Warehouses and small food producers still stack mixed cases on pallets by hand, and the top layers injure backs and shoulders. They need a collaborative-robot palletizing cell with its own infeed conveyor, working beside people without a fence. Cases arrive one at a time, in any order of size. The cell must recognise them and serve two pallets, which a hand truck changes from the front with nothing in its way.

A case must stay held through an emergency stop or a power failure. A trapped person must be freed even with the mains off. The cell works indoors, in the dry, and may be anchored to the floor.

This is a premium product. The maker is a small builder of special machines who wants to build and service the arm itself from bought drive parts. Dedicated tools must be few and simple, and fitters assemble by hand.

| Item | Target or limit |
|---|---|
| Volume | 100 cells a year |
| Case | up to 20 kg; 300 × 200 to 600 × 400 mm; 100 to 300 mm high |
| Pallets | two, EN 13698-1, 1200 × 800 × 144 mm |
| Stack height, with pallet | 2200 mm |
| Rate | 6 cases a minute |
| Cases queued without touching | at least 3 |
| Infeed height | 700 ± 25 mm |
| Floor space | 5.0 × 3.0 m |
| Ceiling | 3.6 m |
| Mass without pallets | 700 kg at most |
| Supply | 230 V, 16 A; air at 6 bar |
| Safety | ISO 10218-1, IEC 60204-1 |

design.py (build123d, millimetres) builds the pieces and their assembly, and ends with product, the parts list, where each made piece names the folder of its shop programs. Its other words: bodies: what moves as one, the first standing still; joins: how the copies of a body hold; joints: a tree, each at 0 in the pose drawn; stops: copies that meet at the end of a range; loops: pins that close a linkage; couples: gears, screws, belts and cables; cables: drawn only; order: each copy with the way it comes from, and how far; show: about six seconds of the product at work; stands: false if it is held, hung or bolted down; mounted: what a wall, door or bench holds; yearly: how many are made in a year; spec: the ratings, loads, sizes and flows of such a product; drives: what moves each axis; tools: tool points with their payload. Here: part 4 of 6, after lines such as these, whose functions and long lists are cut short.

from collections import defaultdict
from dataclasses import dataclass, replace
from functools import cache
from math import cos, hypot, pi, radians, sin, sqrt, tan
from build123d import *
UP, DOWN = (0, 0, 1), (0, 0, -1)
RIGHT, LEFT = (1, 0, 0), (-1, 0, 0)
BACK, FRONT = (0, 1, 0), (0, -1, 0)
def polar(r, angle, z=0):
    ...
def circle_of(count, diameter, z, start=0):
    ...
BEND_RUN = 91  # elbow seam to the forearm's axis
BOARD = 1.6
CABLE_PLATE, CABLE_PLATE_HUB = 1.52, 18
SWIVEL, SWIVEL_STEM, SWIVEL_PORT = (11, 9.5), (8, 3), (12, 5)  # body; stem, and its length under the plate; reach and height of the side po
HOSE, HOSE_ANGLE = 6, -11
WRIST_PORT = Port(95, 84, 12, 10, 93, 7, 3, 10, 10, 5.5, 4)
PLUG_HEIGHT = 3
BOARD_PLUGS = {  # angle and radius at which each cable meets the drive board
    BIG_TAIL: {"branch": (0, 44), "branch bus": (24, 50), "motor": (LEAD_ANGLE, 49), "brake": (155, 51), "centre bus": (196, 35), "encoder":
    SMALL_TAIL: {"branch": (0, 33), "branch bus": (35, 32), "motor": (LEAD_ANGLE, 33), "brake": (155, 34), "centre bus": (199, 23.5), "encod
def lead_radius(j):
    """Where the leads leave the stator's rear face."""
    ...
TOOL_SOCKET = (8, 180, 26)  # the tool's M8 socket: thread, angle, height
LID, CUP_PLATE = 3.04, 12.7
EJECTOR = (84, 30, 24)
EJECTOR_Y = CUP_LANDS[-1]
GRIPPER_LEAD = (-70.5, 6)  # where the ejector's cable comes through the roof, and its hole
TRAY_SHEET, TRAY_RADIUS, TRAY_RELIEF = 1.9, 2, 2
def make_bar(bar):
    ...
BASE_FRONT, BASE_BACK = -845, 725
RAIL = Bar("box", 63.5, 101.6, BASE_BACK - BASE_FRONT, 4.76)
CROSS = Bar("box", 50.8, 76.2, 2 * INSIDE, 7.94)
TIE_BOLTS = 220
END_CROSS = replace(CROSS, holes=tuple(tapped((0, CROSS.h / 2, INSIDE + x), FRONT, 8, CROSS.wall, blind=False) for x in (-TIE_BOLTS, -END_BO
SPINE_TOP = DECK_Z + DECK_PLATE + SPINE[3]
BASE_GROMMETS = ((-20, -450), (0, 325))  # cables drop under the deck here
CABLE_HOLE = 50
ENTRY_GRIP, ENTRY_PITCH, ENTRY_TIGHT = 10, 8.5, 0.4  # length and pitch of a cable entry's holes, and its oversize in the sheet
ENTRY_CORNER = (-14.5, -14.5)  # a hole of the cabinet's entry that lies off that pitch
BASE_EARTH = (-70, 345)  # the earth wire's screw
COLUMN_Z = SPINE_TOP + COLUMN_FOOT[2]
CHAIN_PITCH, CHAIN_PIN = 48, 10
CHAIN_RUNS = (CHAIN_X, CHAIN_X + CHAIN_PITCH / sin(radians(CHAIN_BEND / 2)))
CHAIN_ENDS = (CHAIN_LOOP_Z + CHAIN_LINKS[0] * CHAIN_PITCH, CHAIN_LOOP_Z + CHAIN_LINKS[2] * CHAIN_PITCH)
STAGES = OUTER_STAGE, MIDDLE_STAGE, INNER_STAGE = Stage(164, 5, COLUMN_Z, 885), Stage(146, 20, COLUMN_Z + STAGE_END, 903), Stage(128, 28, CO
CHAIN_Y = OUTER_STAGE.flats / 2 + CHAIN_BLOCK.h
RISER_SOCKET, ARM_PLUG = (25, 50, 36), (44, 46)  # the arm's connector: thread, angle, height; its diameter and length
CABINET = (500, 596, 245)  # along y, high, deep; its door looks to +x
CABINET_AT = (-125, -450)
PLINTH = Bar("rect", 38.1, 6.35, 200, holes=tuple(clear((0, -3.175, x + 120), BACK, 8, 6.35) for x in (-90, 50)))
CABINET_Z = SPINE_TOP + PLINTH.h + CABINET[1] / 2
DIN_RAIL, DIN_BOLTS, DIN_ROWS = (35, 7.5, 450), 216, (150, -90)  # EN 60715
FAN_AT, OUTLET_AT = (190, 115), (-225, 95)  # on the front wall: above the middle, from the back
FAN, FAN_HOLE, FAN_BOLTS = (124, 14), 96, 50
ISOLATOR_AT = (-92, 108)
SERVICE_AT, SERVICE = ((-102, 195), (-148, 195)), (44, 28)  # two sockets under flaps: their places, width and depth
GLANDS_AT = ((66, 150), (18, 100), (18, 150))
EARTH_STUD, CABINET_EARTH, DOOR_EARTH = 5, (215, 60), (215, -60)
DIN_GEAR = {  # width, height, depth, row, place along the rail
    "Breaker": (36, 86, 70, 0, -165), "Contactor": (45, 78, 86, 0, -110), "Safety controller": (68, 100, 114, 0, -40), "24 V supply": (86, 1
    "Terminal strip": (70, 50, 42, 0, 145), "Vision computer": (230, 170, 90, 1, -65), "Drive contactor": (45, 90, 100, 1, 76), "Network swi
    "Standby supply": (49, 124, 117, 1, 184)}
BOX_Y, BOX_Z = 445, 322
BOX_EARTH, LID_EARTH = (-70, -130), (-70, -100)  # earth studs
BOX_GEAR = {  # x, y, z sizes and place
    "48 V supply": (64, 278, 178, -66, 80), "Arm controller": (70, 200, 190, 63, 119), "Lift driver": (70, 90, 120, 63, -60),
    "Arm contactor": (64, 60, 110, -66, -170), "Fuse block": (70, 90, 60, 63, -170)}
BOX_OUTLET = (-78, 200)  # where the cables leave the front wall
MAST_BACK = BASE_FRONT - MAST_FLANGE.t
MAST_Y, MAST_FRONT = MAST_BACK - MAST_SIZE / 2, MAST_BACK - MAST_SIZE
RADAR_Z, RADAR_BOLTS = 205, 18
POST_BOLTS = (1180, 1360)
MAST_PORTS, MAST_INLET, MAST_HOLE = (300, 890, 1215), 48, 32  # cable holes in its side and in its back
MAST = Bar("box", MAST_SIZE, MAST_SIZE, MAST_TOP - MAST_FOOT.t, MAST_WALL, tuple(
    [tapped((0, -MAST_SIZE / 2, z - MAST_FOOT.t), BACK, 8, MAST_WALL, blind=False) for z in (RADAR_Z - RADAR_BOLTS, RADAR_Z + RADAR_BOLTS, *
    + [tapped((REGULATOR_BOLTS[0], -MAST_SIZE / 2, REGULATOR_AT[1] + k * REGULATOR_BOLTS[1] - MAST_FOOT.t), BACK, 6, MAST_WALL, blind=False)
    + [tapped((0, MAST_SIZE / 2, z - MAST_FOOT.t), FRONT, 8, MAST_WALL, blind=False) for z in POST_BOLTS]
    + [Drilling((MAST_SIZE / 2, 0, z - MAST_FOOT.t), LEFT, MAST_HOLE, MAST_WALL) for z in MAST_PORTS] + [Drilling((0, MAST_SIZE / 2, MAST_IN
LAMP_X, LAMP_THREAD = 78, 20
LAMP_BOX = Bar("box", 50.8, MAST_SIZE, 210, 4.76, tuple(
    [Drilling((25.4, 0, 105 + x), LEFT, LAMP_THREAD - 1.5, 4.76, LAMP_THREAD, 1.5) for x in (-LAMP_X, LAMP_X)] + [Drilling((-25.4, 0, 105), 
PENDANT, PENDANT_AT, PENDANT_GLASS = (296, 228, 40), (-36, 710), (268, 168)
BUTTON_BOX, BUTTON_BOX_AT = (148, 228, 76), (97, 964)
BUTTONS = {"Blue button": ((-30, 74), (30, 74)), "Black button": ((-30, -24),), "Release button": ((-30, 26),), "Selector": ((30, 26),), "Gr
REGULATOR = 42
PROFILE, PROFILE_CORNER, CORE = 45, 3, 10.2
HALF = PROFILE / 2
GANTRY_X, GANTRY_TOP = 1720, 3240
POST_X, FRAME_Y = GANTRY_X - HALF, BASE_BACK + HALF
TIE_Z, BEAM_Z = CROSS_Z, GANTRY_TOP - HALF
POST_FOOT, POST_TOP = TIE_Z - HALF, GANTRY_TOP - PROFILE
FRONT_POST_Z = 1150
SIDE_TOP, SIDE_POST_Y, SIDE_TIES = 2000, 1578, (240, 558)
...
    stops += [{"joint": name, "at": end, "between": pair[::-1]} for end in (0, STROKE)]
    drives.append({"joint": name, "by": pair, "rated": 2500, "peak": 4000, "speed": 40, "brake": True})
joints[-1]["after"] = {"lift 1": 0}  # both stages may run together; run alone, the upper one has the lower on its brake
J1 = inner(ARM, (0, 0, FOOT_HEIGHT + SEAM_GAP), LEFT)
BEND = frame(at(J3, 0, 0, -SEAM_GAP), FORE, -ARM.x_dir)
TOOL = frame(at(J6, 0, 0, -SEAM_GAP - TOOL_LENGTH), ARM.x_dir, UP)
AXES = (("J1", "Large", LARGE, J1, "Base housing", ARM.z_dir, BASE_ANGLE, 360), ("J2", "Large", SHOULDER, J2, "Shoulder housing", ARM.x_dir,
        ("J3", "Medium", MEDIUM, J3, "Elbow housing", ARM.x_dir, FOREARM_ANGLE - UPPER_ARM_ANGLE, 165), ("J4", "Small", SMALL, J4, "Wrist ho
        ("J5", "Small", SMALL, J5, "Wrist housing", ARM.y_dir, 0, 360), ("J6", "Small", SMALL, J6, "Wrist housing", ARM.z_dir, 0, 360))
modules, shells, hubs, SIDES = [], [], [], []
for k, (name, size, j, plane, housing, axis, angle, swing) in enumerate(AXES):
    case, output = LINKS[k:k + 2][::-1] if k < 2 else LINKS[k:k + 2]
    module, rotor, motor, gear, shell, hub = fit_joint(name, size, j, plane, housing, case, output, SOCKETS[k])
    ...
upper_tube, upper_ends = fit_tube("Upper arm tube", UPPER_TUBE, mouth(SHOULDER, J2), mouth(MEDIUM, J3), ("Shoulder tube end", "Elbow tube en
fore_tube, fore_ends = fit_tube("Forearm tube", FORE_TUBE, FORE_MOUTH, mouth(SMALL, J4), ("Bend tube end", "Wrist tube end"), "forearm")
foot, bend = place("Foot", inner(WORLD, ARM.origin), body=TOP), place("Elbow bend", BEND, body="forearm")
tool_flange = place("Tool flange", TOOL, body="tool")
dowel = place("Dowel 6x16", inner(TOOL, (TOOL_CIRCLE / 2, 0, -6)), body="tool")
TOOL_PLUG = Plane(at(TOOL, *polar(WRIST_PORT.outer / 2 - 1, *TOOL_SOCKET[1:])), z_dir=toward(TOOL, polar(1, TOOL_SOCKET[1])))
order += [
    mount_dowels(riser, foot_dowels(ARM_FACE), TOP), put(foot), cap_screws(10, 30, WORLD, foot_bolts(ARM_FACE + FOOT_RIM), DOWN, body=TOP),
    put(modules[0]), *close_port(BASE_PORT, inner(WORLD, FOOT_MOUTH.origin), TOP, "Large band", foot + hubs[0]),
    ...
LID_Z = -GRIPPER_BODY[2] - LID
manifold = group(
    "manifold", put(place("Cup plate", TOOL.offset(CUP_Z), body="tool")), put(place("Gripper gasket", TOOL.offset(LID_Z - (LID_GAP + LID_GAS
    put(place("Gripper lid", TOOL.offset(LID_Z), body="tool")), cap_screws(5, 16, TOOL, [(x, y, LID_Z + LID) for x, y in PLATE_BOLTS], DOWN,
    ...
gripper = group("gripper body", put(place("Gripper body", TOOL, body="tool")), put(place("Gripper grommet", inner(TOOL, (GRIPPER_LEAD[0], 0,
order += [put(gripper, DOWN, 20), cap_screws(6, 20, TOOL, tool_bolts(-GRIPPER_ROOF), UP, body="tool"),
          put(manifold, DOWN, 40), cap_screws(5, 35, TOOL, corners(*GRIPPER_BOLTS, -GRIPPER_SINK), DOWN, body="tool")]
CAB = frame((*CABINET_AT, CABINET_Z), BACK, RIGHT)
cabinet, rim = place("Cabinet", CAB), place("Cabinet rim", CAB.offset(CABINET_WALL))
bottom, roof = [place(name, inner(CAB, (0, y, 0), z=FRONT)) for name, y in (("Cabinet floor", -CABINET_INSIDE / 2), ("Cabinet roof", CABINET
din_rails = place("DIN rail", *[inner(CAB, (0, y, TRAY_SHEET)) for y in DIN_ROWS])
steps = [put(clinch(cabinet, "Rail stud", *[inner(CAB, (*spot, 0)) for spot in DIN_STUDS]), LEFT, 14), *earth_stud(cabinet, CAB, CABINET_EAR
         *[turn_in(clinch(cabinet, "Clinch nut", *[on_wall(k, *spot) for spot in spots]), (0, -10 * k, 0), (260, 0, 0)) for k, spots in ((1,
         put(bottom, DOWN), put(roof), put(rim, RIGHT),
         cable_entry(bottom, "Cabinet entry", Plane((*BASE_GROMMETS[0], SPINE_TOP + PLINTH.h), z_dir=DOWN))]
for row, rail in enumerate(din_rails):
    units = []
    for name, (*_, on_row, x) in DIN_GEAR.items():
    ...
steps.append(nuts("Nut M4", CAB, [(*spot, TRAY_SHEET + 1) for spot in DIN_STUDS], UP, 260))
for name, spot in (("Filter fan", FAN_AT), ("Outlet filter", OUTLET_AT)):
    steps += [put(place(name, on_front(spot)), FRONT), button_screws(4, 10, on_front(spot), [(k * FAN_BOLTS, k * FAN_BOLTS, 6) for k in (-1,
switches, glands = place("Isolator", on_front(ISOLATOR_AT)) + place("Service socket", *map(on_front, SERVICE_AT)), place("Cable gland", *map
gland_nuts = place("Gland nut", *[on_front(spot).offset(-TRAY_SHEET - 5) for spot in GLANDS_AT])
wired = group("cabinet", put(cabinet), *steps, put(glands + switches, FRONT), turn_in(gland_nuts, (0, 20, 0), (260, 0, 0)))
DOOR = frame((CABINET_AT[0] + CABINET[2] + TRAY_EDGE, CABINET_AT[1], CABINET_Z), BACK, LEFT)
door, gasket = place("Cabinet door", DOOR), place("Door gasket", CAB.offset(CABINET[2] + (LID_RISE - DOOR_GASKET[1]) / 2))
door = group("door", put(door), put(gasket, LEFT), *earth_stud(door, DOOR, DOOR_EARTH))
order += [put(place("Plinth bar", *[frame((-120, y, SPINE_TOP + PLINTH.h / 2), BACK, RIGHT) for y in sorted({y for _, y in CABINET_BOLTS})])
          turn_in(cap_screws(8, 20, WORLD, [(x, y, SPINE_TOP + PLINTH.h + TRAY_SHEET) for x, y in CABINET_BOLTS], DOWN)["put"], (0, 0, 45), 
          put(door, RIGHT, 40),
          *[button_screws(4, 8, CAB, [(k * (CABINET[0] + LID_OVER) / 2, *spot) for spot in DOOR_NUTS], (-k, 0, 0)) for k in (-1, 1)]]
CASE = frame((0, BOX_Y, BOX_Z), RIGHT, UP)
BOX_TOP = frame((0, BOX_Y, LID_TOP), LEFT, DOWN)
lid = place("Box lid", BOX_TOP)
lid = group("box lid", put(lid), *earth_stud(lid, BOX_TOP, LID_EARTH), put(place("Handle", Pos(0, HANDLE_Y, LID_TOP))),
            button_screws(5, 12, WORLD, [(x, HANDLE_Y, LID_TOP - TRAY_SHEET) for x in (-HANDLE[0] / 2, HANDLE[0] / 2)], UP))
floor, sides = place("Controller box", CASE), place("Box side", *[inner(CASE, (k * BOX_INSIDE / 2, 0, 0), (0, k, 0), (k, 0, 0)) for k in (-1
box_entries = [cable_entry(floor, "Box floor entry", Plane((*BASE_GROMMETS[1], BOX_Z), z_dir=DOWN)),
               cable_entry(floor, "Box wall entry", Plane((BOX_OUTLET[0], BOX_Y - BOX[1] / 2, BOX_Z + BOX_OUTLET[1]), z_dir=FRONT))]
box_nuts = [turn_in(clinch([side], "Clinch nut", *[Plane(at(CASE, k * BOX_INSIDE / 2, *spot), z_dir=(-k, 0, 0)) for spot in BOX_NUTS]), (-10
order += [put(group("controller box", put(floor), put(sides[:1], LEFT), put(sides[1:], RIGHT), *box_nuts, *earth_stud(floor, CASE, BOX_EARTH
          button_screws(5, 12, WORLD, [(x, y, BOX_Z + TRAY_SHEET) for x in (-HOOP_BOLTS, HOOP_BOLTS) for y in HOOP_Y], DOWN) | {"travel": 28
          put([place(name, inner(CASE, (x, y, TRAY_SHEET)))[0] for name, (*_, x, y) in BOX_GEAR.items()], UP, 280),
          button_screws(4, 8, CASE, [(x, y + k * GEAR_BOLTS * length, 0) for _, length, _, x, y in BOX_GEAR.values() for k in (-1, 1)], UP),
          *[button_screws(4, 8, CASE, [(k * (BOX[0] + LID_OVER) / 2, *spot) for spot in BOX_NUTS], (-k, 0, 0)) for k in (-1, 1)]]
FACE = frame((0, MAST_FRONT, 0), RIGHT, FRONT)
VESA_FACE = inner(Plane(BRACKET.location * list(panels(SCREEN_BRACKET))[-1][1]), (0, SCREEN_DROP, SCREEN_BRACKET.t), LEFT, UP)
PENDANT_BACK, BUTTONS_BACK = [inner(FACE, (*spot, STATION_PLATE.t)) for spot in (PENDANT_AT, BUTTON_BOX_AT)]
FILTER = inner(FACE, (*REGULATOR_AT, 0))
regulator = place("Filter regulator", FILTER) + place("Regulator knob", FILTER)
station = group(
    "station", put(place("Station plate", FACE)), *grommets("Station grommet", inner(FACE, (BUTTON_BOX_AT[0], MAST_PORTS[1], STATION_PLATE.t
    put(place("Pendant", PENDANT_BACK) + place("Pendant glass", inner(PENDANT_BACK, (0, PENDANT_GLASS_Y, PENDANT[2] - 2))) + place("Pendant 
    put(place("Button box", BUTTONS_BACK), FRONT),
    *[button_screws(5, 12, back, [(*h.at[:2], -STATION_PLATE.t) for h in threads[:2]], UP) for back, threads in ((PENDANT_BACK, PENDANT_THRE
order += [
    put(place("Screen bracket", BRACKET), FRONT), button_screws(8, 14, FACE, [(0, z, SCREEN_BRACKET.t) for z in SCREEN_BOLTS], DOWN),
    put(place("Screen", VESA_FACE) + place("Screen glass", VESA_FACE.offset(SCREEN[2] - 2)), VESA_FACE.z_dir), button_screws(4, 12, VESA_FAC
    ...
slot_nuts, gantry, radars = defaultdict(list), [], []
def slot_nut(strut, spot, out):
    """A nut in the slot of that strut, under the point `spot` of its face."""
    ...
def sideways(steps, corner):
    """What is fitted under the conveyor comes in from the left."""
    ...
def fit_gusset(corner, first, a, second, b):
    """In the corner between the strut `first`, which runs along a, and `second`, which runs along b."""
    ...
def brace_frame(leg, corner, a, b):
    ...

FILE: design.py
def fit_brace(copy, leg, corner, first, a, second, b):
    plane = frame(corner, a, Vector(a).cross(Vector(b)))
    slot_nut(first, at(plane, leg, 0, 0), b)
    slot_nut(second, at(plane, 0, leg, 0), a)
    steps = [put(copy, (Vector(a) + Vector(b)).normalized(), 30), flat_screws(8, 30, plane, [(leg, BRACE_GRIP, 0)], FRONT), flat_screws(8, 30, plane, [(BRACE_GRIP, leg, 0)], LEFT)]
    gantry.extend(sideways(steps, corner))


def fit_radar(plane, bracket="Radar bracket"):
    t = RADAR_BRACKET.t
    return [put(place(bracket, plane), plane.z_dir), button_screws(8, 14, plane, [(0, y, t) for y in (-RADAR_BOLTS, RADAR_BOLTS)], DOWN),
            put(place("Radar", plane.offset(RADAR_OFF)), plane.z_dir),
            *[button_screws(6, 12, plane, [(k * (RADAR[0] / 2 + t), 0, RADAR_OFF + RADAR[2] / 2)], (-k, 0, 0)) for k in (-1, 1)]]


def fit_camera(strut, spot, out, under):
    """A hanger on the face of a strut; the camera hangs under the strut, or stands beside it on the hanger's foot."""
    t, out = HANGER.t, Vector(out)
    way = -out if under else out
    plane = frame(Vector(spot) - Vector(UP) * HANGER_BOLT + out * t * under, Vector(UP).cross(way), way)
    seat = at(plane, 0, 0, HANGER_REACH)
    eye = frame(seat + Vector(UP) * (t + CAMERA[2]) * (not under), BACK, UP)
    bolts = [Vector(spot) + plane.x_dir * x for x in (-HANGER_SPREAD, HANGER_SPREAD)]
    for bolt in bolts:
        slot_nut(strut, bolt, out)
    steps = [put(place("Camera hanger", plane), out), button_screws(8, 16, WORLD, [bolt + out * t for bolt in bolts], -out)]
    camera = [put(place("Camera", eye), DOWN if under else UP, 80), button_screws(8, 16, WORLD, [seat + Vector(UP) * t * under], DOWN if under else UP)]
    gantry.extend([put(group(strut + " camera", steps[0], *camera), DOWN, 200), steps[1]] if under else steps + camera)
    return eye


FRONT_Y, INNER_X, SIDE_Y = MAST_BACK + HALF, GANTRY_X - PROFILE, FRAME_Y + PROFILE
APEX = {k: (k * HALF, BASE_BACK, BEAM_Z) for k in (-1, 1)}
struts = {  # piece, the way it comes from, frame
    "tie": ("Floor tie", BACK, frame((-INNER_X, FRAME_Y, TIE_Z), DOWN, RIGHT)),
    "left post": ("Post", LEFT, frame((-POST_X, FRAME_Y, POST_FOOT), RIGHT, UP)), "right post": ("Post", RIGHT, frame((POST_X, FRAME_Y, POST_FOOT), RIGHT, UP)),
    "top beam": ("Top beam", UP, frame((-GANTRY_X, FRAME_Y, BEAM_Z), UP, RIGHT)), "front post": ("Front post", BACK, frame((0, FRONT_Y, FRONT_POST_Z), RIGHT, UP)),
    "centre beam": ("Centre beam", UP, frame((0, BASE_BACK, BEAM_Z), RIGHT, FRONT)), "side post": ("Side post", LEFT, frame((-POST_X, SIDE_Y, POST_FOOT), RIGHT, UP)),
    "rear post": ("Rear post", BACK, frame((-POST_X, SIDE_POST_Y, 0), RIGHT, UP)), "side beam": ("Side beam", UP, frame((-POST_X, FRAME_Y + HALF, SIDE_TOP + HALF), RIGHT, BACK)),
    "low tie": ("Side tie", LEFT, frame((-POST_X, SIDE_Y + HALF, SIDE_TIES[0]), RIGHT, BACK)), "high tie": ("Side tie", LEFT, frame((-POST_X, SIDE_Y + HALF, SIDE_TIES[1]), RIGHT, BACK)),
    "left diagonal": ("Diagonal", UP, brace_frame(DIAGONAL_LEG, APEX[-1], FRONT, LEFT)), "right diagonal": ("Diagonal", UP, brace_frame(DIAGONAL_LEG, APEX[1], FRONT, RIGHT))}


def bolt_through(*spots):
    """Screws from the back, through a strut and into what lies before it, each on a slot plate."""
    plates = place("Slot plate", *[frame(spot, RIGHT, BACK) for spot in spots])
    gantry.extend([put(plates, BACK, 20), button_screws(8, 60, WORLD, [Vector(spot) + Vector(BACK) * SLOT_PLATE.t for spot in spots], FRONT)])


def raise_strut(*names):
    gantry.extend(put(["@" + name], struts[name][1]) for name in names)


raise_strut("tie")
bolt_through(*[(x, BASE_BACK + PROFILE, TIE_Z) for x in (-TIE_BOLTS, TIE_BOLTS)])
raise_strut("left post", "right post", "top beam")
for k, post in ((-1, "left post"), (1, "right post")):
    for z, beam, way in ((TIE_Z + HALF, "tie", UP), (POST_TOP, "top beam", DOWN)):
        corner = (k * INNER_X, FRAME_Y, z)
        fit_gusset(corner, post, way, beam, (-k, 0, 0))
        fit_brace(place("Brace", brace_frame(BRACE_LEG, corner, way, (-k, 0, 0))), BRACE_LEG, corner, post, way, beam, (-k, 0, 0))
    radar = frame((k * GANTRY_X, FRAME_Y, RADAR_Z), (0, k, 0), (k, 0, 0))
    for y in (-RADAR_BOLTS, RADAR_BOLTS):
        slot_nut(post, at(radar, 0, y, 0), radar.z_dir)
    radars += fit_radar(radar)
raise_strut("front post")
bolt_through(*[(0, MAST_BACK + PROFILE, z) for z in POST_BOLTS])
raise_strut("centre beam")
corner = (0, MAST_BACK + PROFILE, POST_TOP)
fit_gusset(corner, "front post", DOWN, "centre beam", BACK)
fit_brace(place("Brace", brace_frame(BRACE_LEG, corner, DOWN, BACK)), BRACE_LEG, corner, "front post", DOWN, "centre beam", BACK)
fit_gusset(APEX[1], "centre beam", FRONT, "top beam", RIGHT)
eyes = []
for k, name in ((-1, "left diagonal"), (1, "right diagonal")):
    fit_brace(["@" + name], DIAGONAL_LEG, APEX[k], "centre beam", FRONT, "top beam", (k, 0, 0))
    plane = struts[name][2]
    eyes.append(fit_camera(name, at(plane, HALF, 0, PALLET_CAMERA * DIAGONAL.length), plane.x_dir, True))
raise_strut("side post")
for z in SIDE_POST_BOLTS:
    slot_nut("left post", (-POST_X, FRAME_Y + HALF, z), BACK)
bolt_through(*[(-POST_X, SIDE_Y + HALF, z) for z in SIDE_POST_BOLTS])
raise_strut("rear post", "side beam", "low tie", "high tie")
for post, y, way in (("side post", SIDE_Y + HALF, BACK), ("rear post", SIDE_POST_Y - HALF, FRONT)):
    for beam, z in (("side beam", SIDE_TOP), ("low tie", SIDE_TIES[0] - HALF), ("high tie", SIDE_TIES[1] - HALF)):
        corner = (-POST_X, y, z)
        if (post, beam) == ("side post", "high tie"):
            fit_brace(place("Short brace", brace_frame(SHORT_LEG, corner, DOWN, way)), SHORT_LEG, corner, post, DOWN, beam, way)
        else:
            fit_gusset(corner, post, DOWN, beam, way)
eyes.append(fit_camera("side beam", (-INNER_X, CONVEYOR_CAMERA_Y, SIDE_TOP + HALF), RIGHT, False))
READER = frame((-POST_X, SIDE_POST_Y - HALF, READER_Z), RIGHT, FRONT)
slot_nut("rear post", at(READER, 0, READER_BOLT, 0), FRONT)
gantry += [put(place("Code reader", READER), FRONT), button_screws(8, 20, READER, [(0, READER_BOLT, 8)], DOWN), *radars, *fit_radar(inner(FACE, (0, RADAR_Z, 0)), "Front radar bracket")]
STRUT_LENGTHS = {"Floor tie": FLOOR_TIE, "Post": POST, "Top beam": TOP_BEAM, "Front post": FRONT_POST, "Centre beam": CENTRE_BEAM, "Side post": SIDE_POST,
                 "Rear post": REAR_POST, "Side beam": SIDE_BEAM, "Side tie": SIDE_TIE, "Diagonal": DIAGONAL}
for name, (piece, _, plane) in struts.items():
    length, copy = STRUT_LENGTHS[piece].length, place(piece, plane)
    steps = [put(copy), put(slot_nuts[name], plane.z_dir, length + PROFILE)]
    if piece == "Post":
        foot = place("Gantry foot", Pos(plane.origin.X, plane.origin.Y, 0))
        anchored += foot
        steps += [nuts("Nut M12", plane, [(0, 0, 0)], DOWN), put(foot, DOWN, 50)]
    for end in [plane.offset(length)] * (piece in ("Top beam", "Centre beam", "Side beam")) + [inner(plane, (0, 0, 0), z=DOWN)] * (piece == "Top beam"):
        cap = place("End cap", end)
        join("press", copy, cap)  # its peg has crush ribs
        steps.append(put(cap, end.z_dir, 20))
    group(name, *steps)

# Conveyor
FRONT_WEB, REAR_WEB = CONVEYOR_Y
CHANNEL_MIDDLE = CHANNEL_Z + CHANNEL_SIZE[0] / 2
ROLLER_X = [CONVEYOR_X + ROLLER_PITCH * (k + 0.5) for k in range(1, sum(ZONES) + 1)]
roller_frame = lambda x: frame((x, REAR_WEB, ROLLER_Z), RIGHT, FRONT)
webs = lambda x, z, out=0: [frame((x, FRONT_WEB - out, z), RIGHT, FRONT), frame((x, REAR_WEB + out, z), LEFT, BACK)]
ZONE_MOTORS, CARDS, PHOTO_EYES, zone_steps = [], [], [], []
for zone, count in enumerate(ZONES):
    first = sum(ZONES[:zone])
    motor, rollers, steps = first + count // 2, {}, []
    for k in range(first, first + count):
        kind, name = "Motor roller" if k == motor else "Roller", f"roller {k + 1}"
        axle, rollers[k] = place(kind + " axle", roller_frame(ROLLER_X[k]))[0], place(kind, roller_frame(ROLLER_X[k]), body=name)[0]
        joints.append({"name": name, "type": "hinge", "on": "ground", "moves": name, "at": [ROLLER_X[k], REAR_WEB, ROLLER_Z], "axis": BACK})  # forward carries a case to +x, toward the pick
        steps.append(put([axle, rollers[k]], FRONT, 20))
        if k == motor:
            drives.append({"joint": name, "by": [axle, rollers[k]], "rated": 2, "peak": 5, "speed": 920, "brake": False})
            ZONE_MOTORS.append((name, ROLLER_X[k]))
            steps.append(nuts("Nut M12", roller_frame(ROLLER_X[k]), [(0, 0, -CHANNEL_SIZE[2])], DOWN))
    belts = {k: place("Round belt", roller_frame(ROLLER_X[k]).offset(GROOVES[k % 2]))[0] for k in range(first, first + count - 1)}
    for k, driver in [(k, k + 1) for k in range(motor - 1, first - 1, -1)] + [(k, k - 1) for k in range(motor + 1, first + count)]:
        couples.append({"follows": f"roller {k + 1}", "drive": f"roller {driver + 1}", "between": [rollers[k], rollers[driver]], "belt": belts[min(k, driver)]})
    zone_steps.append(steps + [{"put": list(belts.values()), "in_place": "wound"}])  # endless belts, stretched over the rollers' ends as these go in


def through_channel(m, length, plane, spots, way, sheet):
    """Screws with lock nuts, that hold a sheet to a wall of a channel."""
    seats = [Vector(p) + Vector(way) * (sheet + CHANNEL_SIZE[2]) for p in spots]
    return [button_screws(m, length, plane, spots, way), nuts(f"Lock nut M{m}", plane, seats, way)]


sections = []
for k, name in enumerate(("Short channel", "Long channel")):
    x0, x1 = section_ends(k)
    front, rear = place(name, frame((x0, FRONT_WEB, CHANNEL_MIDDLE), UP, RIGHT)), place(name, frame((x1, REAR_WEB, CHANNEL_MIDDLE), UP, LEFT))
    steps = [put(rear), *zone_steps[2 * k], *zone_steps[2 * k + 1], put(front, FRONT, 20)]
    for x in (x0 + STAND_INSET, x1 - STAND_INSET):
        sides = [frame((x, FRONT_WEB - CHANNEL_SIZE[1], 0), LEFT, BACK), frame((x, REAR_WEB + CHANNEL_SIZE[1], 0), RIGHT, FRONT)]
        legs, feet = place("Conveyor leg", *sides), place("Leg foot", *[Pos(at(side, 0, 0, 16)) for side in sides])
        tie = place("Stand tie", inner(sides[1], (0, STAND_TIE_Z, LEG_SHEET)))
        ribs = [place("Leg rib", *[inner(side, (x, LEG_RIB_Z, LEG_SHEET), UP, LEFT) for x in (LEG_SHEET - LEG_WIDTH / 2, LEG_WIDTH / 2)]) for side in sides]
        join("weld", tie, legs)
        for leg, foot, pair in zip(legs, feet, ribs):
            join("weld", [leg], [foot, *pair])
        anchored += feet
        stand = group(f"stand {len(places['Stand tie'])}", put(tie), put(legs[:1], FRONT), put(legs[1:], BACK), put(ribs[0], BACK), put(ribs[1], FRONT), put(feet, DOWN))
        bolts = [(x + u, y, CHANNEL_Z - LEG_SHEET) for u in (-STAND_BOLTS, STAND_BOLTS) for y in (FRONT_WEB - FLANGE_BOLT, REAR_WEB + FLANGE_BOLT)]
        stand_screws, stand_nuts = through_channel(8, 20, WORLD, bolts, UP, LEG_SHEET)
        steps += [put(stand, DOWN), put(stand_screws["put"], DOWN, 150), stand_nuts]  # the screws come up beside the ribs
    for share in (1, 3):
        CARDS.append(webs(x0 + (x1 - x0) * share / 4, CARD_Z, CHANNEL_SIZE[2])[1])
        steps += [put(place("Zone card", CARDS[-1]), BACK), button_screws(4, 8, CARDS[-1], [(x, 0, 4) for x in (-CARD_BOLTS, CARD_BOLTS)], DOWN)]
    for distance in EYES[k]:
        PHOTO_EYES.append(webs(x1 - distance, CHANNEL_TOP)[1])
        steps += [put(place("Photo-eye", PHOTO_EYES[-1])), button_screws(4, 8, PHOTO_EYES[-1], [(x, 3, EYE_BACK) for x in (-EYE_BOLTS, EYE_BOLTS)], FRONT)]
    steps += grommets("Channel grommet", *webs(x1 - BUS_HOLE[0] if k else x0 + BUS_HOLE[0], BUS_HOLE[1], CHANNEL_SIZE[2]))
    middle = (x0 + x1) / 2
    if k == 0:
        top, ledge = CHANNEL_TOP + LEG_SHEET, inner(WORLD, (middle - END_PLATE_BOLT, (FRONT_WEB + REAR_WEB) / 2, CHANNEL_TOP))
        end_plate = group("end plate", put(place("End plate", ledge)), put(place("End bar", inner(ledge, (END_BAR_X, -END_BAR.length / 2, -END_BAR.w / 2), UP, BACK)), DOWN),
                          button_screws(5, 12, ledge, [(END_BAR_X, y, END_PLATE.t) for y in (-END_BAR_BOLTS, END_BAR_BOLTS)], DOWN))
        steps += [put(place("Back plate", *[frame((middle + side * BACK_HALF, REAR_WEB, CHANNEL_TOP), LEFT, BACK) for side in (-1, 1)])),
                  *through_channel(6, 16, WORLD, [(middle + x, REAR_WEB + TOP_BOLT, top) for x in PLATE_SCREWS], DOWN, LEG_SHEET),
                  put(end_plate, LEFT, 100),
                  *through_channel(6, 16, WORLD, [(middle - END_PLATE_BOLT, y, CHANNEL_TOP + END_PLATE.t) for y in (FRONT_WEB - TOP_BOLT, REAR_WEB + TOP_BOLT)], DOWN, END_PLATE.t)]
    else:
        for side in webs(middle, CHANNEL_TOP):
            steps += [put(place("Guide bracket", *[inner(side, (x, 0, 0)) for x in GUIDE_BOLTS])),
                      *through_channel(6, 16, side, [(x, LEG_SHEET, TOP_BOLT) for x in GUIDE_BOLTS], FRONT, LEG_SHEET),
                      put(place("Guide rail", frame((x0, at(side, 0, 0, -GUIDE[1] / 2).Y, GUIDE_Z), side.z_dir.cross(Vector(RIGHT)), RIGHT))),
                      button_screws(5, 8, side, [(x, GUIDE_Z - CHANNEL_TOP, LEG_SHEET) for x in GUIDE_BOLTS], DOWN)]
    sections.append(group(name.split()[0].lower() + " section", *steps))
order += [put(sections[0], BACK, 800), put(sections[1], BACK, 800)]
for k in (0, 1):
    for side in webs(section_ends(k)[1], SPLICE_Z, CHANNEL_SIZE[2]):
        bolts = [(x, 0, SPLICE.t) for x in (-SPLICE_BOLT, SPLICE_BOLT) if at(side, x, 0, 0).X < section_ends(1)[1]]
        order += [put(place("Splice plate", side), side.z_dir, 40), *through_channel(8, 20, side, bolts, DOWN, SPLICE.t)]
order += gantry

pallets = place("Pallet", Pos(PALLET_X, PALLET_Y, 0), Pos(-PALLET_X - 800, PALLET_Y, 0))
order.append(put(pallets, FRONT, 1600))

# ---------------------------------------------------------------- cables and hoses
# Supply rails
#   230 V 16 A: gland, isolator, breaker (C curve); on to the 24 V supply, and through the contactor to the 48 V supply.
#     A palletizing cycle draws 10 A on average. The controller caps the arm's power at 4.5 kW, 24 A from the mains for under a second.
#   Earth: from the mains cable's end at the isolator to the terminal strip; from there to the 24 V supply, a stud each in cabinet, door, controller box and lid, and a screw in the base.
#   48 V 62 A, 125 A peak: 48 V supply, arm contactor, fuse block (16 mm2). Three pairs of 6 mm2, which bear 26 A in their bundle, run through the energy chain and the arm connector
#     to the boards of J1, J2 and J3, so that no board passes another's current. Each lies behind a gG fuse of 25 A, which passes a joint's peak of 66 A for its 0.8 s.
#     J3's board feeds the wrist through 15 A, in two PTFE cores of 1.5 mm2.
#     The arm contactor closes before the mains contactor, so that the boards' capacitors charge on the supply's soft start.
#   24 V 40 A: two cores of 10 mm2 to the fused terminal strip; standby supply, vision computer, switch, fan and screen; through the drive contactor, lift driver and zone cards.
#     The lift driver (15 A) and the zone cards (16 A) each have their own fuse, their own pair in the 4 x 2.5 mm2 cable to the drive contactor, and their own pole in it.
#   Standby, 24 V 5 A: the standby supply's battery keeps the safety controller, the arm controller and the joints' logic alive for half an hour without mains.
#   The arm's bus, 6 x 0.25 mm2 PTFE from the arm controller and from board to board: the CAN pair, which ends in the ejector's terminator, a return, and these three lines.
#     Safe line, 48 V 4 A, from the fuse block through the arm controller's safety output: the brakes, and the only feed of the gate drivers.
#     Logic line, 24 V 2 A, from the standby supply: no stop opens it.
#     Release line, 24 V 2 A, from the standby supply: the brakes, through a diode, while the release button is held.
#   On each drive board: 12 V 1 A from the safe line, for its gate drivers; 3.3 V 1 A from the 48 V or the logic line, whichever is up, for its processor, encoders and CAN.
#   Tool, 24 V: from the logic line through a fuse of 0.5 A on J6's board, in 4 x 0.35 mm2 with the CAN pair. No 48 V leaves the arm.
# Loads and inputs
#   J1 to J6: each motor, brake and encoder reader has its own leads to the drive board in its housing. The board pulses the brake down to 24 V; the large one derates by a thermistor at its bridge.
#     At peak torque the motors of J1 and J2 take 59 A and that of J3 32 A (4 mm2 PTFE leads), a wrist motor 9 A (0.75 mm2).
#   Lifting column (two motors of 6 A, with brakes and encoders): lift driver, and one cable to the column's foot.
#     Their network is an open line, two ports to a card: switch, third card, fourth card, by the yellow cable to the first, and to the second, where it ends.
#   Ejector valves and vacuum switch: J6's drive board, through the tool socket. The supply valve is open without current, so the vacuum stays through every stop.
#   Air, 100 l/min: shut-off valve, regulator at 6 bar, energy chain, a 6 mm hose from swivel to swivel through the six joints, 4.6 bar at the ejector.
#   Cameras, code reader and pendant: network switch, with power on the same cable. Fan: terminal strip.
# Screen; 24 V from the terminal strip, behind 2 A, in 2 x 0.5 mm2.
#   Both stop buttons, push buttons, selector, radars and lamps: safety controller.
# Stops (IEC 60204-1). With a case on the cups the arm keeps to 2 m/s and 4 m/s2.
#   A stop button, category 1: the safety controller has arm, column and conveyor ramp down under power, in 0.5 s. After 0.8 s its timed outputs open the safe line,
#     so that torque goes and the brakes close at rest, and drop the arm contactor (48 V), the drive contactor (24 V of column and conveyor) and the mains contactor.
#   A radar, category 2: the same ramp, after which the arm stands under power, watched by both its encoders. If it moves, the safe line opens.
#   Freeing a person (ISO 10218-1), also with the mains off: the selector names a joint, and the release button, while it is held and the safe line is open, feeds the release line.
#     That joint's board lifts its brake, and closes it again whenever the joint turns faster than 5 degrees a second. The gate drivers stay dead.
#   Plugs, cable ties and the braided sleeve in the hollow shafts are left out

CABLE_BEND = 3.1  # radius over diameter
CONTROL, DATA, AIR, EARTH = "#77726f rubber", "#b9b7bb rubber", "#7d8aa5 plastic", "#8fb52c rubber"
cables = []


def lay(d, *legs, finish="black rubber"):
    """A cable along straight runs with round corners. A leg is a body, a frame and corners in that frame."""
    spots = [(body, at(plane, *p)) for body, plane, *points in legs for p in points]
    ways = [(b - a).normalized() for (_, a), (_, b) in zip(spots, spots[1:])]
    points = [(*spots[0], ways[0])]
    for (body, p), before, after in zip(spots[1:], ways, ways[1:]):
        setback = CABLE_BEND * d * tan(radians(before.get_angle(after) / 2))
        points += [(body, p - before * setback, before), (body, p + after * setback, after)]
    points.append((*spots[-1], ways[-1]))
    kept = [point for point, following in zip(points, points[1:]) if (point[1] - following[1]).length > 1] + points[-1:]
    cables.append({"d": d, "finish": finish, "through": [[body, [round(v, 2) for v in p], [round(v, 3) for v in way]] for body, p, way in kept]})


def backward(legs):
    return [(body, plane, *points[::-1]) for body, plane, *points in legs[::-1]]


# Inside the arm
FEED, WRIST_FEED, BUS, TOOL_LEAD = 4, 2.1, 3, 2.5
PAIR, WRIST_PAIR = (-2.1, 2.1), (-1.1, 1.1)  # places of 48 V and its return, side by side
BUS_ANGLE = 9  # where the bus enters a branch
ARM_PINS = circle_of(7, 15, 0)  # round the hose


def lane(j):
    """Radius of the gap between the drive and its housing."""
    return (j.barrel / 2 - j.wall + max(j.tail.board, j.carrier) / 2) / 2


def apex(j):
    """Where the wires loop under the cable plate, with the slack for a turn each way."""
    return j.levels[3] - 2.7


def plug_z(j):
    return j.levels[2] + BOARD + PLUG_HEIGHT


def ray(k, angle, side=0):
    """A joint's frame with its x turned to the angle, and shifted sideways."""
    return inner(AXES[k][3], polar(side, angle + 90), polar(1, angle))


def through_shaft(k, angle, side):
    """Out through the hollow shaft, beside the hose."""
    j = AXES[k][2]
    r = sqrt(((HOSE + j.tail.tube_bore) / 4) ** 2 - side ** 2)
    return [(SIDES[k][0], ray(k, angle, side), (r, 0, apex(j)), (r, 0, j.levels[2] - 10)), (SIDES[k][1], ray(k, angle, side), (r, 0, 8), (r, 0, 0))]


def to_output(k, plug, side=0):
    j = AXES[k][2]
    angle, r = BOARD_PLUGS[j.tail][plug]
    return [(SIDES[k][0], ray(k, angle, side), (r, 0, plug_z(j)), (r, 0, apex(j))), *through_shaft(k, angle, side)]


def to_branch(k, plug, side=0):
    j = AXES[k][2]
    angle, r = BOARD_PLUGS[j.tail][plug]
    return [(SIDES[k][0], ray(k, angle, side), (r, 0, plug_z(j)), (lane(j), 0, plug_z(j))), (SIDES[k][0], ray(k, min(angle, BUS_ANGLE), side), (lane(j), 0, j.centre))]


def past_board(k, side):
    """From the hollow shaft over the board to the branch."""
    j = AXES[k][2]
    return [*backward(through_shaft(k, 0, side)), (SIDES[k][0], ray(k, 0, side), (lane(j), 0, apex(j)), (lane(j), 0, j.centre))]


def swivel_to_output(k):
    j, plane = AXES[k][2:4]
    return [(SIDES[k][0], plane, (0, 0, j.levels[3] - SWIVEL_STEM[1])), (SIDES[k][1], plane, (0, 0, 6))]


def swivel_to_branch(k):
    j = AXES[k][2]
    z = j.levels[3] + CABLE_PLATE + SWIVEL_PORT[1]
    return [(SIDES[k][0], ray(k, HOSE_ANGLE), (SWIVEL_PORT[0], 0, z), (lane(j), 0, z), (lane(j), 0, j.centre))]


def round_bend(y):
    return [("forearm", BEND, (0, y, -55), (40, y, -BEND_RUN))]


def from_socket(pin, legs):
    """From a pin of the arm's connector, and on by legs that rise through J1."""
    body, plane, (x, y, _) = legs[0][:3]
    start = at(ARM_SOCKET, *pin[:2], -6)
    return [(TOP, WORLD, start), (body, plane, (x, y, start.Z - J1.origin.Z)), *legs]


for n, (side, wrist_side) in enumerate(zip(PAIR, WRIST_PAIR)):
    lay(FEED, *from_socket(ARM_PINS[n], backward(to_output(0, "centre", side))))
    lay(FEED, *from_socket(ARM_PINS[n + 2], past_board(0, 3 * side)), *backward(to_output(1, "centre", side)))
    lay(FEED, *from_socket(ARM_PINS[n + 4], past_board(0, side)), *past_board(1, side), *backward(to_branch(2, "branch", side)))
    lay(WRIST_FEED, *to_output(2, "wrist", wrist_side), *round_bend(wrist_side - 6), *backward(to_branch(3, "branch", wrist_side)))
    for k in (3, 4):
        lay(WRIST_FEED, *to_output(k, "centre", wrist_side), *backward(to_branch(k + 1, "branch", wrist_side)))
for legs in (from_socket(ARM_PINS[6], backward(to_output(0, "centre bus"))), to_branch(0, "branch bus") + backward(to_output(1, "centre bus")),
             to_branch(1, "branch bus") + backward(to_branch(2, "branch bus")), to_output(2, "centre bus") + round_bend(6) + backward(to_branch(3, "branch bus")),
             *[to_output(k, "centre bus") + backward(to_branch(k + 1, "branch bus")) for k in (3, 4)]):
    lay(BUS, *legs, finish=CONTROL)
lay(TOOL_LEAD, *to_output(5, "tool"), ("tool", TOOL, (-4.8, 0, TOOL_SOCKET[2]), (7 - WRIST_PORT.outer / 2, 0, TOOL_SOCKET[2])), finish=CONTROL)
EJECTOR_TOP = LID_Z + LID + EJECTOR[2]
for legs in (from_socket((0, 0), backward(swivel_to_output(0))), swivel_to_branch(0) + backward(swivel_to_output(1)), swivel_to_branch(1) + backward(swivel_to_branch(2)),
             swivel_to_output(2) + round_bend(0) + backward(swivel_to_branch(3)), *[swivel_to_output(k) + backward(swivel_to_branch(k + 1)) for k in (3, 4)],
             swivel_to_output(5) + [("tool", TOOL, (0, 0, EJECTOR_TOP - 12), (0, EJECTOR_Y - EJECTOR[1] / 2, EJECTOR_TOP - 12))]):
    lay(HOSE, *legs, finish=AIR)
lay(TOOL_LEAD, ("tool", TOOL_PLUG, (0, 0, 16)), ("tool", TOOL, (GRIPPER_LEAD[0], 0, TOOL_SOCKET[2]), *[(x, y, EJECTOR_TOP - 6) for x, y in ((GRIPPER_LEAD[0], 0), (-45, EJECTOR_Y), (15 - EJECTOR[0] / 2, EJECTOR_Y))]))
for k, (_, _, j, *_) in enumerate(AXES):
    t, case = j.tail, SIDES[k][0]
    under_brake = j.back - t.lead / 2 - 0.3
    for name, d, start, out, sides in (("motor", t.lead, [(lead_radius(j), 0, j.stator[3]), (lead_radius(j), 0, under_brake)], lane(j), (-1, 0, 1)),
                                       ("brake", 1.6, [(t.brake / 2, 0, j.levels[0] - 5)], t.board / 2 + 2, (0,)), ("encoder", 1, [(t.brake / 2, 0, j.levels[1] + BOARD / 2)], t.board / 2 + 1.5, (0,))):
        angle, r = BOARD_PLUGS[t][name]
        for side in sides:
            lay(d, (case, ray(k, angle, side * d), *start, (out, 0, start[-1][2]), (out, 0, plug_z(j)), (r, 0, plug_z(j))))

# In the cabinet
TOP_LANE, MIDDLE_LANE, LOW_LANE = 250, 45, -215


def terminal(name, side, along=0):
    """On the top (1) or the bottom (-1) of a unit on a rail."""
    _, height, depth, row, x = DIN_GEAR[name]
    return (x + along, DIN_ROWS[row] + side * height / 2, 0.45 * depth)


def link(first, second, height, d=4, **more):
    lay(d, ("ground", CAB, first, (first[0], height, first[2]), (second[0], height, second[2]), second), **more)


WALL = -CABINET[0] / 2
lay(9, ("ground", CAB, (WALL - 25, *GLANDS_AT[0]), (WALL + 75, *GLANDS_AT[0]), (WALL + 75, *ISOLATOR_AT), (WALL + 45, *ISOLATOR_AT)))
for gland, end in zip(GLANDS_AT[1:], (terminal("Terminal strip", -1, -12), terminal("Network switch", 1, 16))):  # the line's signals and network
    lay(6, ("ground", CAB, (WALL - 25, *gland), (end[0], *gland), (end[0], gland[0], end[2]), end), finish=CONTROL)
STUD_TOP = TRAY_SHEET + 3
strip = terminal("Terminal strip", -1, 12)
lay(3, ("ground", CAB, strip, (strip[0], CABINET_EARTH[1], strip[2]), (CABINET_EARTH[0] - 4, CABINET_EARTH[1], STUD_TOP)), finish=EARTH)
lay(3, ("ground", CAB, (CABINET_EARTH[0] + 4, CABINET_EARTH[1], STUD_TOP), (CABINET_EARTH[0] + 15, CABINET_EARTH[1], 30), (CABINET_EARTH[0], -60, 130)),
    ("ground", DOOR, (DOOR_EARTH[0] + 15, DOOR_EARTH[1], 30), (DOOR_EARTH[0] + 4, DOOR_EARTH[1], STUD_TOP)), finish=EARTH)
link((WALL + 35, ISOLATOR_AT[0] + 11.3, ISOLATOR_AT[1]), terminal("Breaker", -1), MIDDLE_LANE, 6)
link((WALL + 20, ISOLATOR_AT[0] + 11.3, ISOLATOR_AT[1]), terminal("Terminal strip", -1, 4), MIDDLE_LANE + 15, finish=EARTH)
link(terminal("Breaker", 1, 8), terminal("Contactor", 1), TOP_LANE - 25, 6)
link(terminal("Breaker", 1, -8), terminal("24 V supply", 1, -25), TOP_LANE, 5)
link(terminal("24 V supply", 1, 33), terminal("Terminal strip", 1, -28), TOP_LANE - 16, 6.2)
link(terminal("24 V supply", 1, 23), terminal("Terminal strip", 1, -18), TOP_LANE - 8, 6.2)
link(terminal("24 V supply", 1, -15), terminal("Terminal strip", 1), TOP_LANE, finish=EARTH)
link(terminal("Terminal strip", -1, 33), terminal("Standby supply", 1, 20), MIDDLE_LANE - 15)
link(terminal("Standby supply", 1, 6), terminal("Safety controller", 1), TOP_LANE + 10)
link(terminal("Terminal strip", 1, 20), (WALL + 25, FAN_AT[0] + FAN_HOLE / 2 - 1, FAN_AT[1]), TOP_LANE + 20, 3)
link(terminal("Terminal strip", -1, -28), terminal("Vision computer", 1, 80), MIDDLE_LANE - 15)
link(terminal("Terminal strip", -1, 28), terminal("Network switch", 1), MIDDLE_LANE - 15)
link(terminal("Safety controller", -1, -30), terminal("Contactor", -1, 12), MIDDLE_LANE + 25, 3)
link(terminal("Vision computer", -1, 100), terminal("Network switch", -1, -24), LOW_LANE + 15, 5)
link(terminal("Terminal strip", -1, -20), terminal("Drive contactor", 1, -2), 0, 9)
link(terminal("Safety controller", -1, 31), terminal("Drive contactor", 1, -14), 15, 3)
for (y, z), end, turn in zip(SERVICE_AT, (terminal("Network switch", 1, -16), terminal("Vision computer", -1, -85)), (5, LOW_LANE + 15)):
    lay(5, ("ground", CAB, (WALL + 25, y, z), (end[0], y, z), (end[0], turn, z), (end[0], turn, end[2]), end), finish=DATA)


def ways_through(entry):
    """Place and size of each cable that passes a cable entry."""
    mouth, ways = Plane(places[entry][0]), []
    for cable in cables:
        points = [mouth.to_local_coords(Vector(point)) for _, point, _ in cable["through"]]
        ways += [(a.X, a.Y, cable["d"]) for a, b in zip(points, points[1:]) if a.Z * b.Z < 0 and hypot(a.X, a.Y) < CABLE_HOLE / 2]
    return ways


# From the cabinet, under the deck
ways_out = iter(sorted(((ENTRY_PITCH * i, ENTRY_PITCH * k) for i in range(-2, 3) for k in range(-2, 3)), key=lambda way: hypot(*way)))


def from_cabinet(start, z=45, way=None):
    """Down through the cabinet's floor to the height z. Gives the legs and the cable's place in the bundle."""
    (u, v), (x, y, depth) = way or next(ways_out), start
    hole = BASE_GROMMETS[0][0] - CABINET_AT[0] + v
    over = [(x, MIDDLE_LANE, depth), (x, MIDDLE_LANE, 150), (x, LOW_LANE + 50, 150), (u, LOW_LANE - 30, hole)] if y > 0 else [(x, LOW_LANE, depth), (u, LOW_LANE, hole)]
    return [("ground", CAB, start, *over, (u, z - CABINET_Z, hole))], u, v


def outside(*points):
    return ("ground", WORLD, *points)


def box_terminal(name, along, z):
    _, length, _, x, y = BOX_GEAR[name]
    return (x + along, BOX_Y + y - length / 2, BOX_Z + z)


def into_box(start, z):
    """From the cabinet up through the box's floor, to the height z in it."""
    legs, u, v = from_cabinet(start)
    return [*legs, outside(*[(v, BASE_GROMMETS[1][1] + u + 6, height) for height in (45, BOX_Z + z)])]


def box_top(name, x, y):
    _, _, height, x0, y0 = BOX_GEAR[name]
    return (x0 + x, BOX_Y + y0 + y, BOX_Z + TRAY_SHEET + height)


for d, start, name, along, z in ((8.4, terminal("Contactor", -1, -8), "48 V supply", 0, 60), (6, terminal("Safety controller", -1, -19), "Arm controller", -20, 145),
                                 (5, terminal("Network switch", -1, -17), "Arm controller", 0, 155), (6, terminal("Drive contactor", -1, -10), "Lift driver", 0, 80)):
    end = box_terminal(name, along, z)
    lay(d, *into_box(start, z), outside((end[0], end[1] - 40, end[2]), end))
x, y, _ = box_top("Arm contactor", 16, BOX_GEAR["Arm contactor"][1] / 2)
lay(4, *into_box(terminal("Safety controller", -1, -12), 95), outside((x, y + 25, BOX_Z + 95), (x, y, BOX_Z + 95)))
for side in (-1, 1):
    start, end = box_terminal("48 V supply", 12 * side, 150), box_top("Arm contactor", 12 * side, 0)
    lay(8, outside(start, (*end[:2], start[2]), end))
    lay(8, outside(*[(*box_top(name, k * BOX_GEAR[name][0] / 2, 6 * side - 14)[:2], BOX_Z + 40) for name, k in (("Arm contactor", 1), ("Fuse block", -1))]))
start, end = box_top("Fuse block", -27, 15), box_terminal("Arm controller", -27, 132)
lay(4, outside(start, (*start[:2], end[2]), end))
on_stud = lambda x, y: (BOX_EARTH[0] + x, BOX_EARTH[1] + y, STUD_TOP)
lay(4, *into_box(terminal("Terminal strip", -1, 20), 34), ("ground", CASE, (-45, BOX_EARTH[1] + 8, 34), on_stud(3, 3)), finish=EARTH)
end = box_terminal("Arm controller", 10, 166)
lay(5, *into_box(terminal("Standby supply", -1), 166), outside((end[0], end[1] - 40, end[2]), end))
start = box_terminal("48 V supply", -14, 40)
lay(3, outside(start, (start[0], start[1] - 20, start[2])), ("ground", CASE, on_stud(0, 4)), finish=EARTH)
lay(3, ("ground", CASE, on_stud(-4, 0), (BOX_EARTH[0] - 22, BOX_EARTH[1], 30), (-95, -90, 200)), ("ground", BOX_TOP, (LID_EARTH[0] + 30, LID_EARTH[1], 14), (LID_EARTH[0] + 4, LID_EARTH[1], STUD_TOP)), finish=EARTH)
lay(3, ("ground", CASE, on_stud(4, 0), (-40, BOX_EARTH[1], 25), (-12, BOX_EARTH[1], 25)), outside((-12, BOX_Y + BOX_EARTH[1], SPINE_TOP + 25), (BASE_EARTH[0] + 5, BASE_EARTH[1], SPINE_TOP + 2)), finish=EARTH)
lay(4, outside(box_terminal("Arm controller", 25, 140), (88, 360, BOX_Z + 140), (88, 360, BOX_Z + BOX_GEAR["Lift driver"][2] + TRAY_SHEET)))


def up_the_chain(x, across, pin, stack=0):
    """From beside the column, over the chain's fixed end and through it to the arm's connector."""
    y, over = CHAIN_Y + across, CHAIN_ENDS[0] + 105 - stack
    return [outside((x, CHAIN_Y + 68 + stack, over), (CHAIN_RUNS[0] - stack, y, over)), *[(name, link, (CHAIN_PITCH / 2, stack, across)) for name, link in CHAIN],
            (TOP, WORLD, (CHAIN_RUNS[1] + stack, y, ARM_SOCKET.origin.Z - 35)), (TOP, ARM_SOCKET, *[(*pin[:2], ARM_PLUG[1] + z) for z in (26, 0)])]


def out_of_box(y, u, v, stack=0):
    """From the depth y in the box out through its front wall."""
    return [outside(*[(BOX_OUTLET[0] + u, depth, BOX_Z + BOX_OUTLET[1] + v) for depth in (y, CHAIN_Y + 68 + stack)])]


for n, (pair, stack) in enumerate((pair, stack) for pair in range(3) for stack in (-3, 3)):
    start, u, v = box_top("Fuse block", 3 * stack, 20 - 12 * pair), 6 * pair - 12, 4 + stack
    lay(5, outside(start, (*start[:2], BOX_Z + BOX_OUTLET[1] + v)), *out_of_box(start[1], u, v, stack), *up_the_chain(BOX_OUTLET[0] + u, 10 + 6 * pair, ARM_PINS[n], stack), finish=CONTROL)
start = box_terminal("Arm controller", 20, 178)
lay(5, outside(start, (start[0], 320, start[2])), *out_of_box(255, 8, 0), *up_the_chain(BOX_OUTLET[0] + 8, 29, ARM_PINS[6]), finish=CONTROL)
start, x = box_terminal("Lift driver", 20, 100), BOX_OUTLET[0] + 6
lay(7, outside(start, (start[0], 305, start[2]), (0, 305, BOX_Z + 150)), *out_of_box(245, 6, -8), outside((x, CHAIN_Y + 68, COLUMN_Z + 40), (x, OUTER_STAGE.flats / 2, COLUMN_Z + 40)), finish=CONTROL)

lay(6, ("ground", FILTER, (REGULATOR / 2, 0, REGULATOR / 2), (100, 0, REGULATOR / 2)),
    outside((58, MAST_Y + 8, MAST_PORTS[0] + 70), (58, MAST_Y + 8, MAST_PORTS[0] + 5), (12, MAST_Y + 8, MAST_PORTS[0] + 5), (8, MAST_Y + 8, MAST_INLET - 8), (8, BASE_GROMMETS[1][1] - 12, MAST_INLET - 8),
            (8, BASE_GROMMETS[1][1] - 12, 200), (-96, CHAIN_Y + 68, 200)), *up_the_chain(-96, 39, (0, 0)), finish=AIR)


# Up the mast
def up_the_mast(start, x, lift, z, way=None):
    legs, _, _ = from_cabinet(start, MAST_INLET + lift, way)
    return [*legs, outside((x, BASE_FRONT + 90, MAST_INLET + lift), (x, MAST_Y - lift, MAST_INLET + lift), (x, MAST_Y - lift, z))]


def contact(spot, depth=28):
    return (*spot, BUTTON_BOX[2] - depth)


buttons = sorted((spot for spots in BUTTONS.values() for spot in spots), key=lambda spot: spot[::-1])
lay(7, *up_the_mast(terminal("Safety controller", -1, -4), -4, 0, MAST_PORTS[1]), outside((BUTTON_BOX_AT[0], MAST_Y, MAST_PORTS[1])), ("ground", BUTTONS_BACK, contact(buttons[0])), finish=CONTROL)
for (x0, y0), (x1, y1) in zip(buttons, buttons[1:]):
    lay(2, ("ground", BUTTONS_BACK, contact((x0, y0 + 7)), contact((x0, y0 + 7), 40), contact((x1, y1 - 7), 40), contact((x1, y1 - 7))))
lay(6, *up_the_mast(terminal("Vision computer", -1, 20), 4, 2, MAST_PORTS[2]), outside((85, MAST_Y - 2, MAST_PORTS[2])), ("ground", VESA_FACE, (85, -45, 0)), finish=CONTROL)
lay(4, *up_the_mast(terminal("Terminal strip", -1, -4), -11, 0, MAST_PORTS[2] + 8, ENTRY_CORNER), outside((100, MAST_Y, MAST_PORTS[2] + 8)),
    ("ground", VESA_FACE, (100, -37, 0)), finish=CONTROL)  # the screen's 24 V
lay(5, *up_the_mast(terminal("Network switch", -1, -10), -5, -8, MAST_PORTS[1] - 8), outside((56, MAST_Y + 8, MAST_PORTS[1] - 8), (101, MAST_Y + 8, 770)),
    ("ground", PENDANT_BACK, (101 - PENDANT_AT[0], 770 - PENDANT_AT[1], 0)), finish=CONTROL)
lay(4, *up_the_mast(terminal("Safety controller", -1, -25), 1.5, -7, MAST_PORTS[1] + 8), outside((60, MAST_Y + 7, MAST_PORTS[1] + 8), (107, MAST_Y + 7, 780)),
    ("ground", PENDANT_BACK, (107 - PENDANT_AT[0], 780 - PENDANT_AT[1], 0)), finish=CONTROL)  # both channels of the pendant's stop button
RADAR_MIDDLE = RADAR_OFF + RADAR[2] / 2
lay(4, *up_the_mast(terminal("Safety controller", -1, 4), 1, 9, MAST_PORTS[0] - 6), outside((48, MAST_Y - 9, MAST_PORTS[0] - 6)),
    ("ground", FACE, (48, MAST_PORTS[0] - 6, RADAR_MIDDLE), (18, MAST_PORTS[0] - 6, RADAR_MIDDLE), (18, RADAR_Z + RADAR[1] / 2, RADAR_MIDDLE)), finish=CONTROL)
lay(4, *up_the_mast(terminal("Safety controller", -1, 10), -6, 7, LAMP_Z - 32), outside((-LAMP_X - 4, MAST_Y, LAMP_Z - 32), (-LAMP_X - 4, MAST_Y, LAMP_Z - 14)))
lay(3, outside((4 - LAMP_X, MAST_Y, LAMP_Z - 14), (4 - LAMP_X, MAST_Y, LAMP_Z - 25), (LAMP_X, MAST_Y, LAMP_Z - 25), (LAMP_X, MAST_Y, LAMP_Z - 14)))

# Tied to the back of the gantry
BEHIND, ABOVE, BESIDE = FRAME_Y + HALF + SLOT_PLATE.t + 8, GANTRY_TOP + 3, 3 - INNER_X


def to_the_gantry(start, z):
    legs, _, v = from_cabinet(start)
    return [*legs, outside((BASE_GROMMETS[0][0] - 20 + v, BEHIND, 45), (BASE_GROMMETS[0][0] - 20 + v, BEHIND, z))]


for k, name, eye in zip((-1, 1), ("left diagonal", "right diagonal"), eyes):
    plane, drop = struts[name][2], at(eye, 45, 0, 0)
    on_top = lambda along: (*tuple(at(plane, 0, 0, along))[:2], ABOVE)
    lay(5, *to_the_gantry(terminal("Network switch", -1, 0.5 + 3.5 * k), TIE_Z + 6 * k),
        outside((POST_X - 6 * k, BEHIND, TIE_Z + 6 * k), (POST_X - 6 * k, BEHIND, ABOVE), on_top(DIAGONAL.length + (BEHIND - BASE_BACK) * sqrt(2)),
                on_top(plane.to_local_coords(drop).Z), (drop.X, drop.Y, ABOVE), drop), finish=DATA)
    x = k * (GANTRY_X + RADAR_MIDDLE)
    lay(4, *to_the_gantry(terminal("Safety controller", -1, 20 + 4 * k), POST_FOOT - 4),
        outside((x, BEHIND, POST_FOOT - 4), (x, FRAME_Y, POST_FOOT - 4), (x, FRAME_Y, RADAR_Z - RADAR[1] / 2)), finish=DATA)
lay(5, *to_the_gantry(terminal("Network switch", -1, 11), TIE_Z), outside((BESIDE + 90, BEHIND, TIE_Z), (BESIDE, SIDE_Y, TIE_Z), (BESIDE, SIDE_Y, SIDE_TOP + HALF), (BESIDE, 1000, SIDE_TOP + HALF)),
    ("ground", eyes[2], (-CAMERA[0] / 2 - 40, 0, -40), (-CAMERA[0] / 2, 0, -40)), finish=DATA)
lay(4, *to_the_gantry(terminal("Network switch", -1, 18), TIE_Z + 10), outside((BESIDE + 90, BEHIND, TIE_Z + 10), (BESIDE, SIDE_Y + 10, TIE_Z + 10), (BESIDE, SIDE_Y + 10, SIDE_TIES[0]),
    (BESIDE, SIDE_POST_Y, SIDE_TIES[0]), (BESIDE, SIDE_POST_Y, READER_Z)), ("ground", READER, (36, 0, 75), (19, 0, 75)), finish=DATA)

# Conveyor
CARD_END, CARD_LANE, RISE = CARD_BOLTS - 8, 16, (section_ends(1)[0] + STAND_INSET + 28, FRONT_WEB + 8)
for d, start, shift, finish in ((7, terminal("Drive contactor", -1, 10), 0, "black rubber"), (5, terminal("Network switch", -1, 25), 8, DATA)):  # 24 V and the network
    x, y = RISE[0] + shift, RISE[1]
    lay(d, *from_cabinet(start)[0], outside((BASE_GROMMETS[0][0] - 50, y, 45), (x, y, 45), (x, y, CHANNEL_Z - 45)), ("ground", CARDS[2], (-shift, -85, 46), (-shift, 0, 46), (-shift, 0, 22)), finish=finish)
for card, eye in zip(CARDS, PHOTO_EYES):
    x, out = 25 if card.origin.X > eye.origin.X else -25, CHANNEL_SIZE[1] + 10
    lay(3, ("ground", eye, (0, EYE_HEIGHT, EYE_BACK + 11), (0, EYE_HEIGHT, out), (0, CARD_Z - CHANNEL_TOP, out)), ("ground", card, (x, 0, out - CHANNEL_SIZE[2]), (x, 0, 22)))
for first, second in zip(CARDS, CARDS[1:]):  # 24 V
    lay(6, ("ground", first, (-CARD_END, 0, CARD_LANE)), ("ground", second, (CARD_END, 0, CARD_LANE)))
for first, second in (CARDS[:2], CARDS[2:]):  # the network within each section
    lay(5, ("ground", first, (-CARD_END, 12, CARD_LANE)), ("ground", second, (CARD_END, 12, CARD_LANE)), finish=DATA)
for card, (_, x) in zip(CARDS, ZONE_MOTORS):
    lay(3, ("ground", card, (20, 22, CARD_LANE), (20, ROLLER_Z - CARD_Z, CARD_LANE)), ("ground", roller_frame(x), (0, 0, -MOTOR_STUD - 12), (0, 0, -MOTOR_STUD)))
bus_x, bus_y = (CONVEYOR_X + BUS_HOLE[0], section_ends(1)[1] - BUS_HOLE[0]), (FRONT_WEB - CHANNEL_SIZE[2] - CARD_LANE, REAR_WEB + CHANNEL_SIZE[2] + CARD_LANE)
lay(5, ("ground", CARDS[0], (CARD_END, BUS_HOLE[1] - CARD_Z, CARD_LANE)), outside(*[(bus_x[i], bus_y[k], BUS_HOLE[1]) for i, k in ((0, 1), (0, 0), (1, 0), (1, 1))]),
    ("ground", CARDS[-1], (-CARD_END, BUS_HOLE[1] - CARD_Z, CARD_LANE)), finish="#d9a514 rubber")


LIFT_LINKS = 2  # the chain rolls on by so many links while the column rises


def arm_at(*angles):
    return {name: angle for (name, *_), angle in zip(AXES, angles)}


def column_at(links):
    rolling = {name: chain_bend(k + links) - chain_bend(k) for k, (name, _) in enumerate(CHAIN) if chain_bend(k + LIFT_LINKS) != chain_bend(k)}
    return {"lift 1": links * CHAIN_PITCH, "lift 2": links * CHAIN_PITCH} | rolling


def rollers_at(angle):
    return {name: angle for name, _ in ZONE_MOTORS}


show = [
    {"move": arm_at(2, 0, 27, -27, 0, 7) | rollers_at(600), "seconds": 0.7},
    {"move": arm_at(2, -8, 27, -19, 0, 7), "seconds": 0.4},
    {"move": arm_at(-58, 11, 10, -21, 15, 60) | column_at(LIFT_LINKS) | rollers_at(2700), "seconds": 2.4},
    {"move": arm_at(-75, -43, 19, 24, 0, 84) | column_at(0), "seconds": 2.4},
    {"move": arm_at(-58, 11, 10, -21, 0, 60), "seconds": 0.6},
    {"move": arm_at(0, 0, 0, 0, 0, 0), "seconds": 0.6}]

if __name__ == "__main__":
    assembly = Compound(children=[
        *[spot * make_bar(RAIL) for spot in places["Side rail"]],  # Side rail
        *[spot * make_bar(END_CROSS) for spot in places["End tube"]],  # End tube
        *[spot * make_bar(CROSS) for spot in places["Cross tube"]],  # Cross tube
        *[spot * make_bar(MAST) for spot in places["Mast"]],  # Mast
        *[spot * make_bar(LAMP_BOX) for spot in places["Lamp box"]],  # Lamp box
        *[spot * make_bar(PLINTH) for spot in places["Plinth bar"]],  # Plinth bar
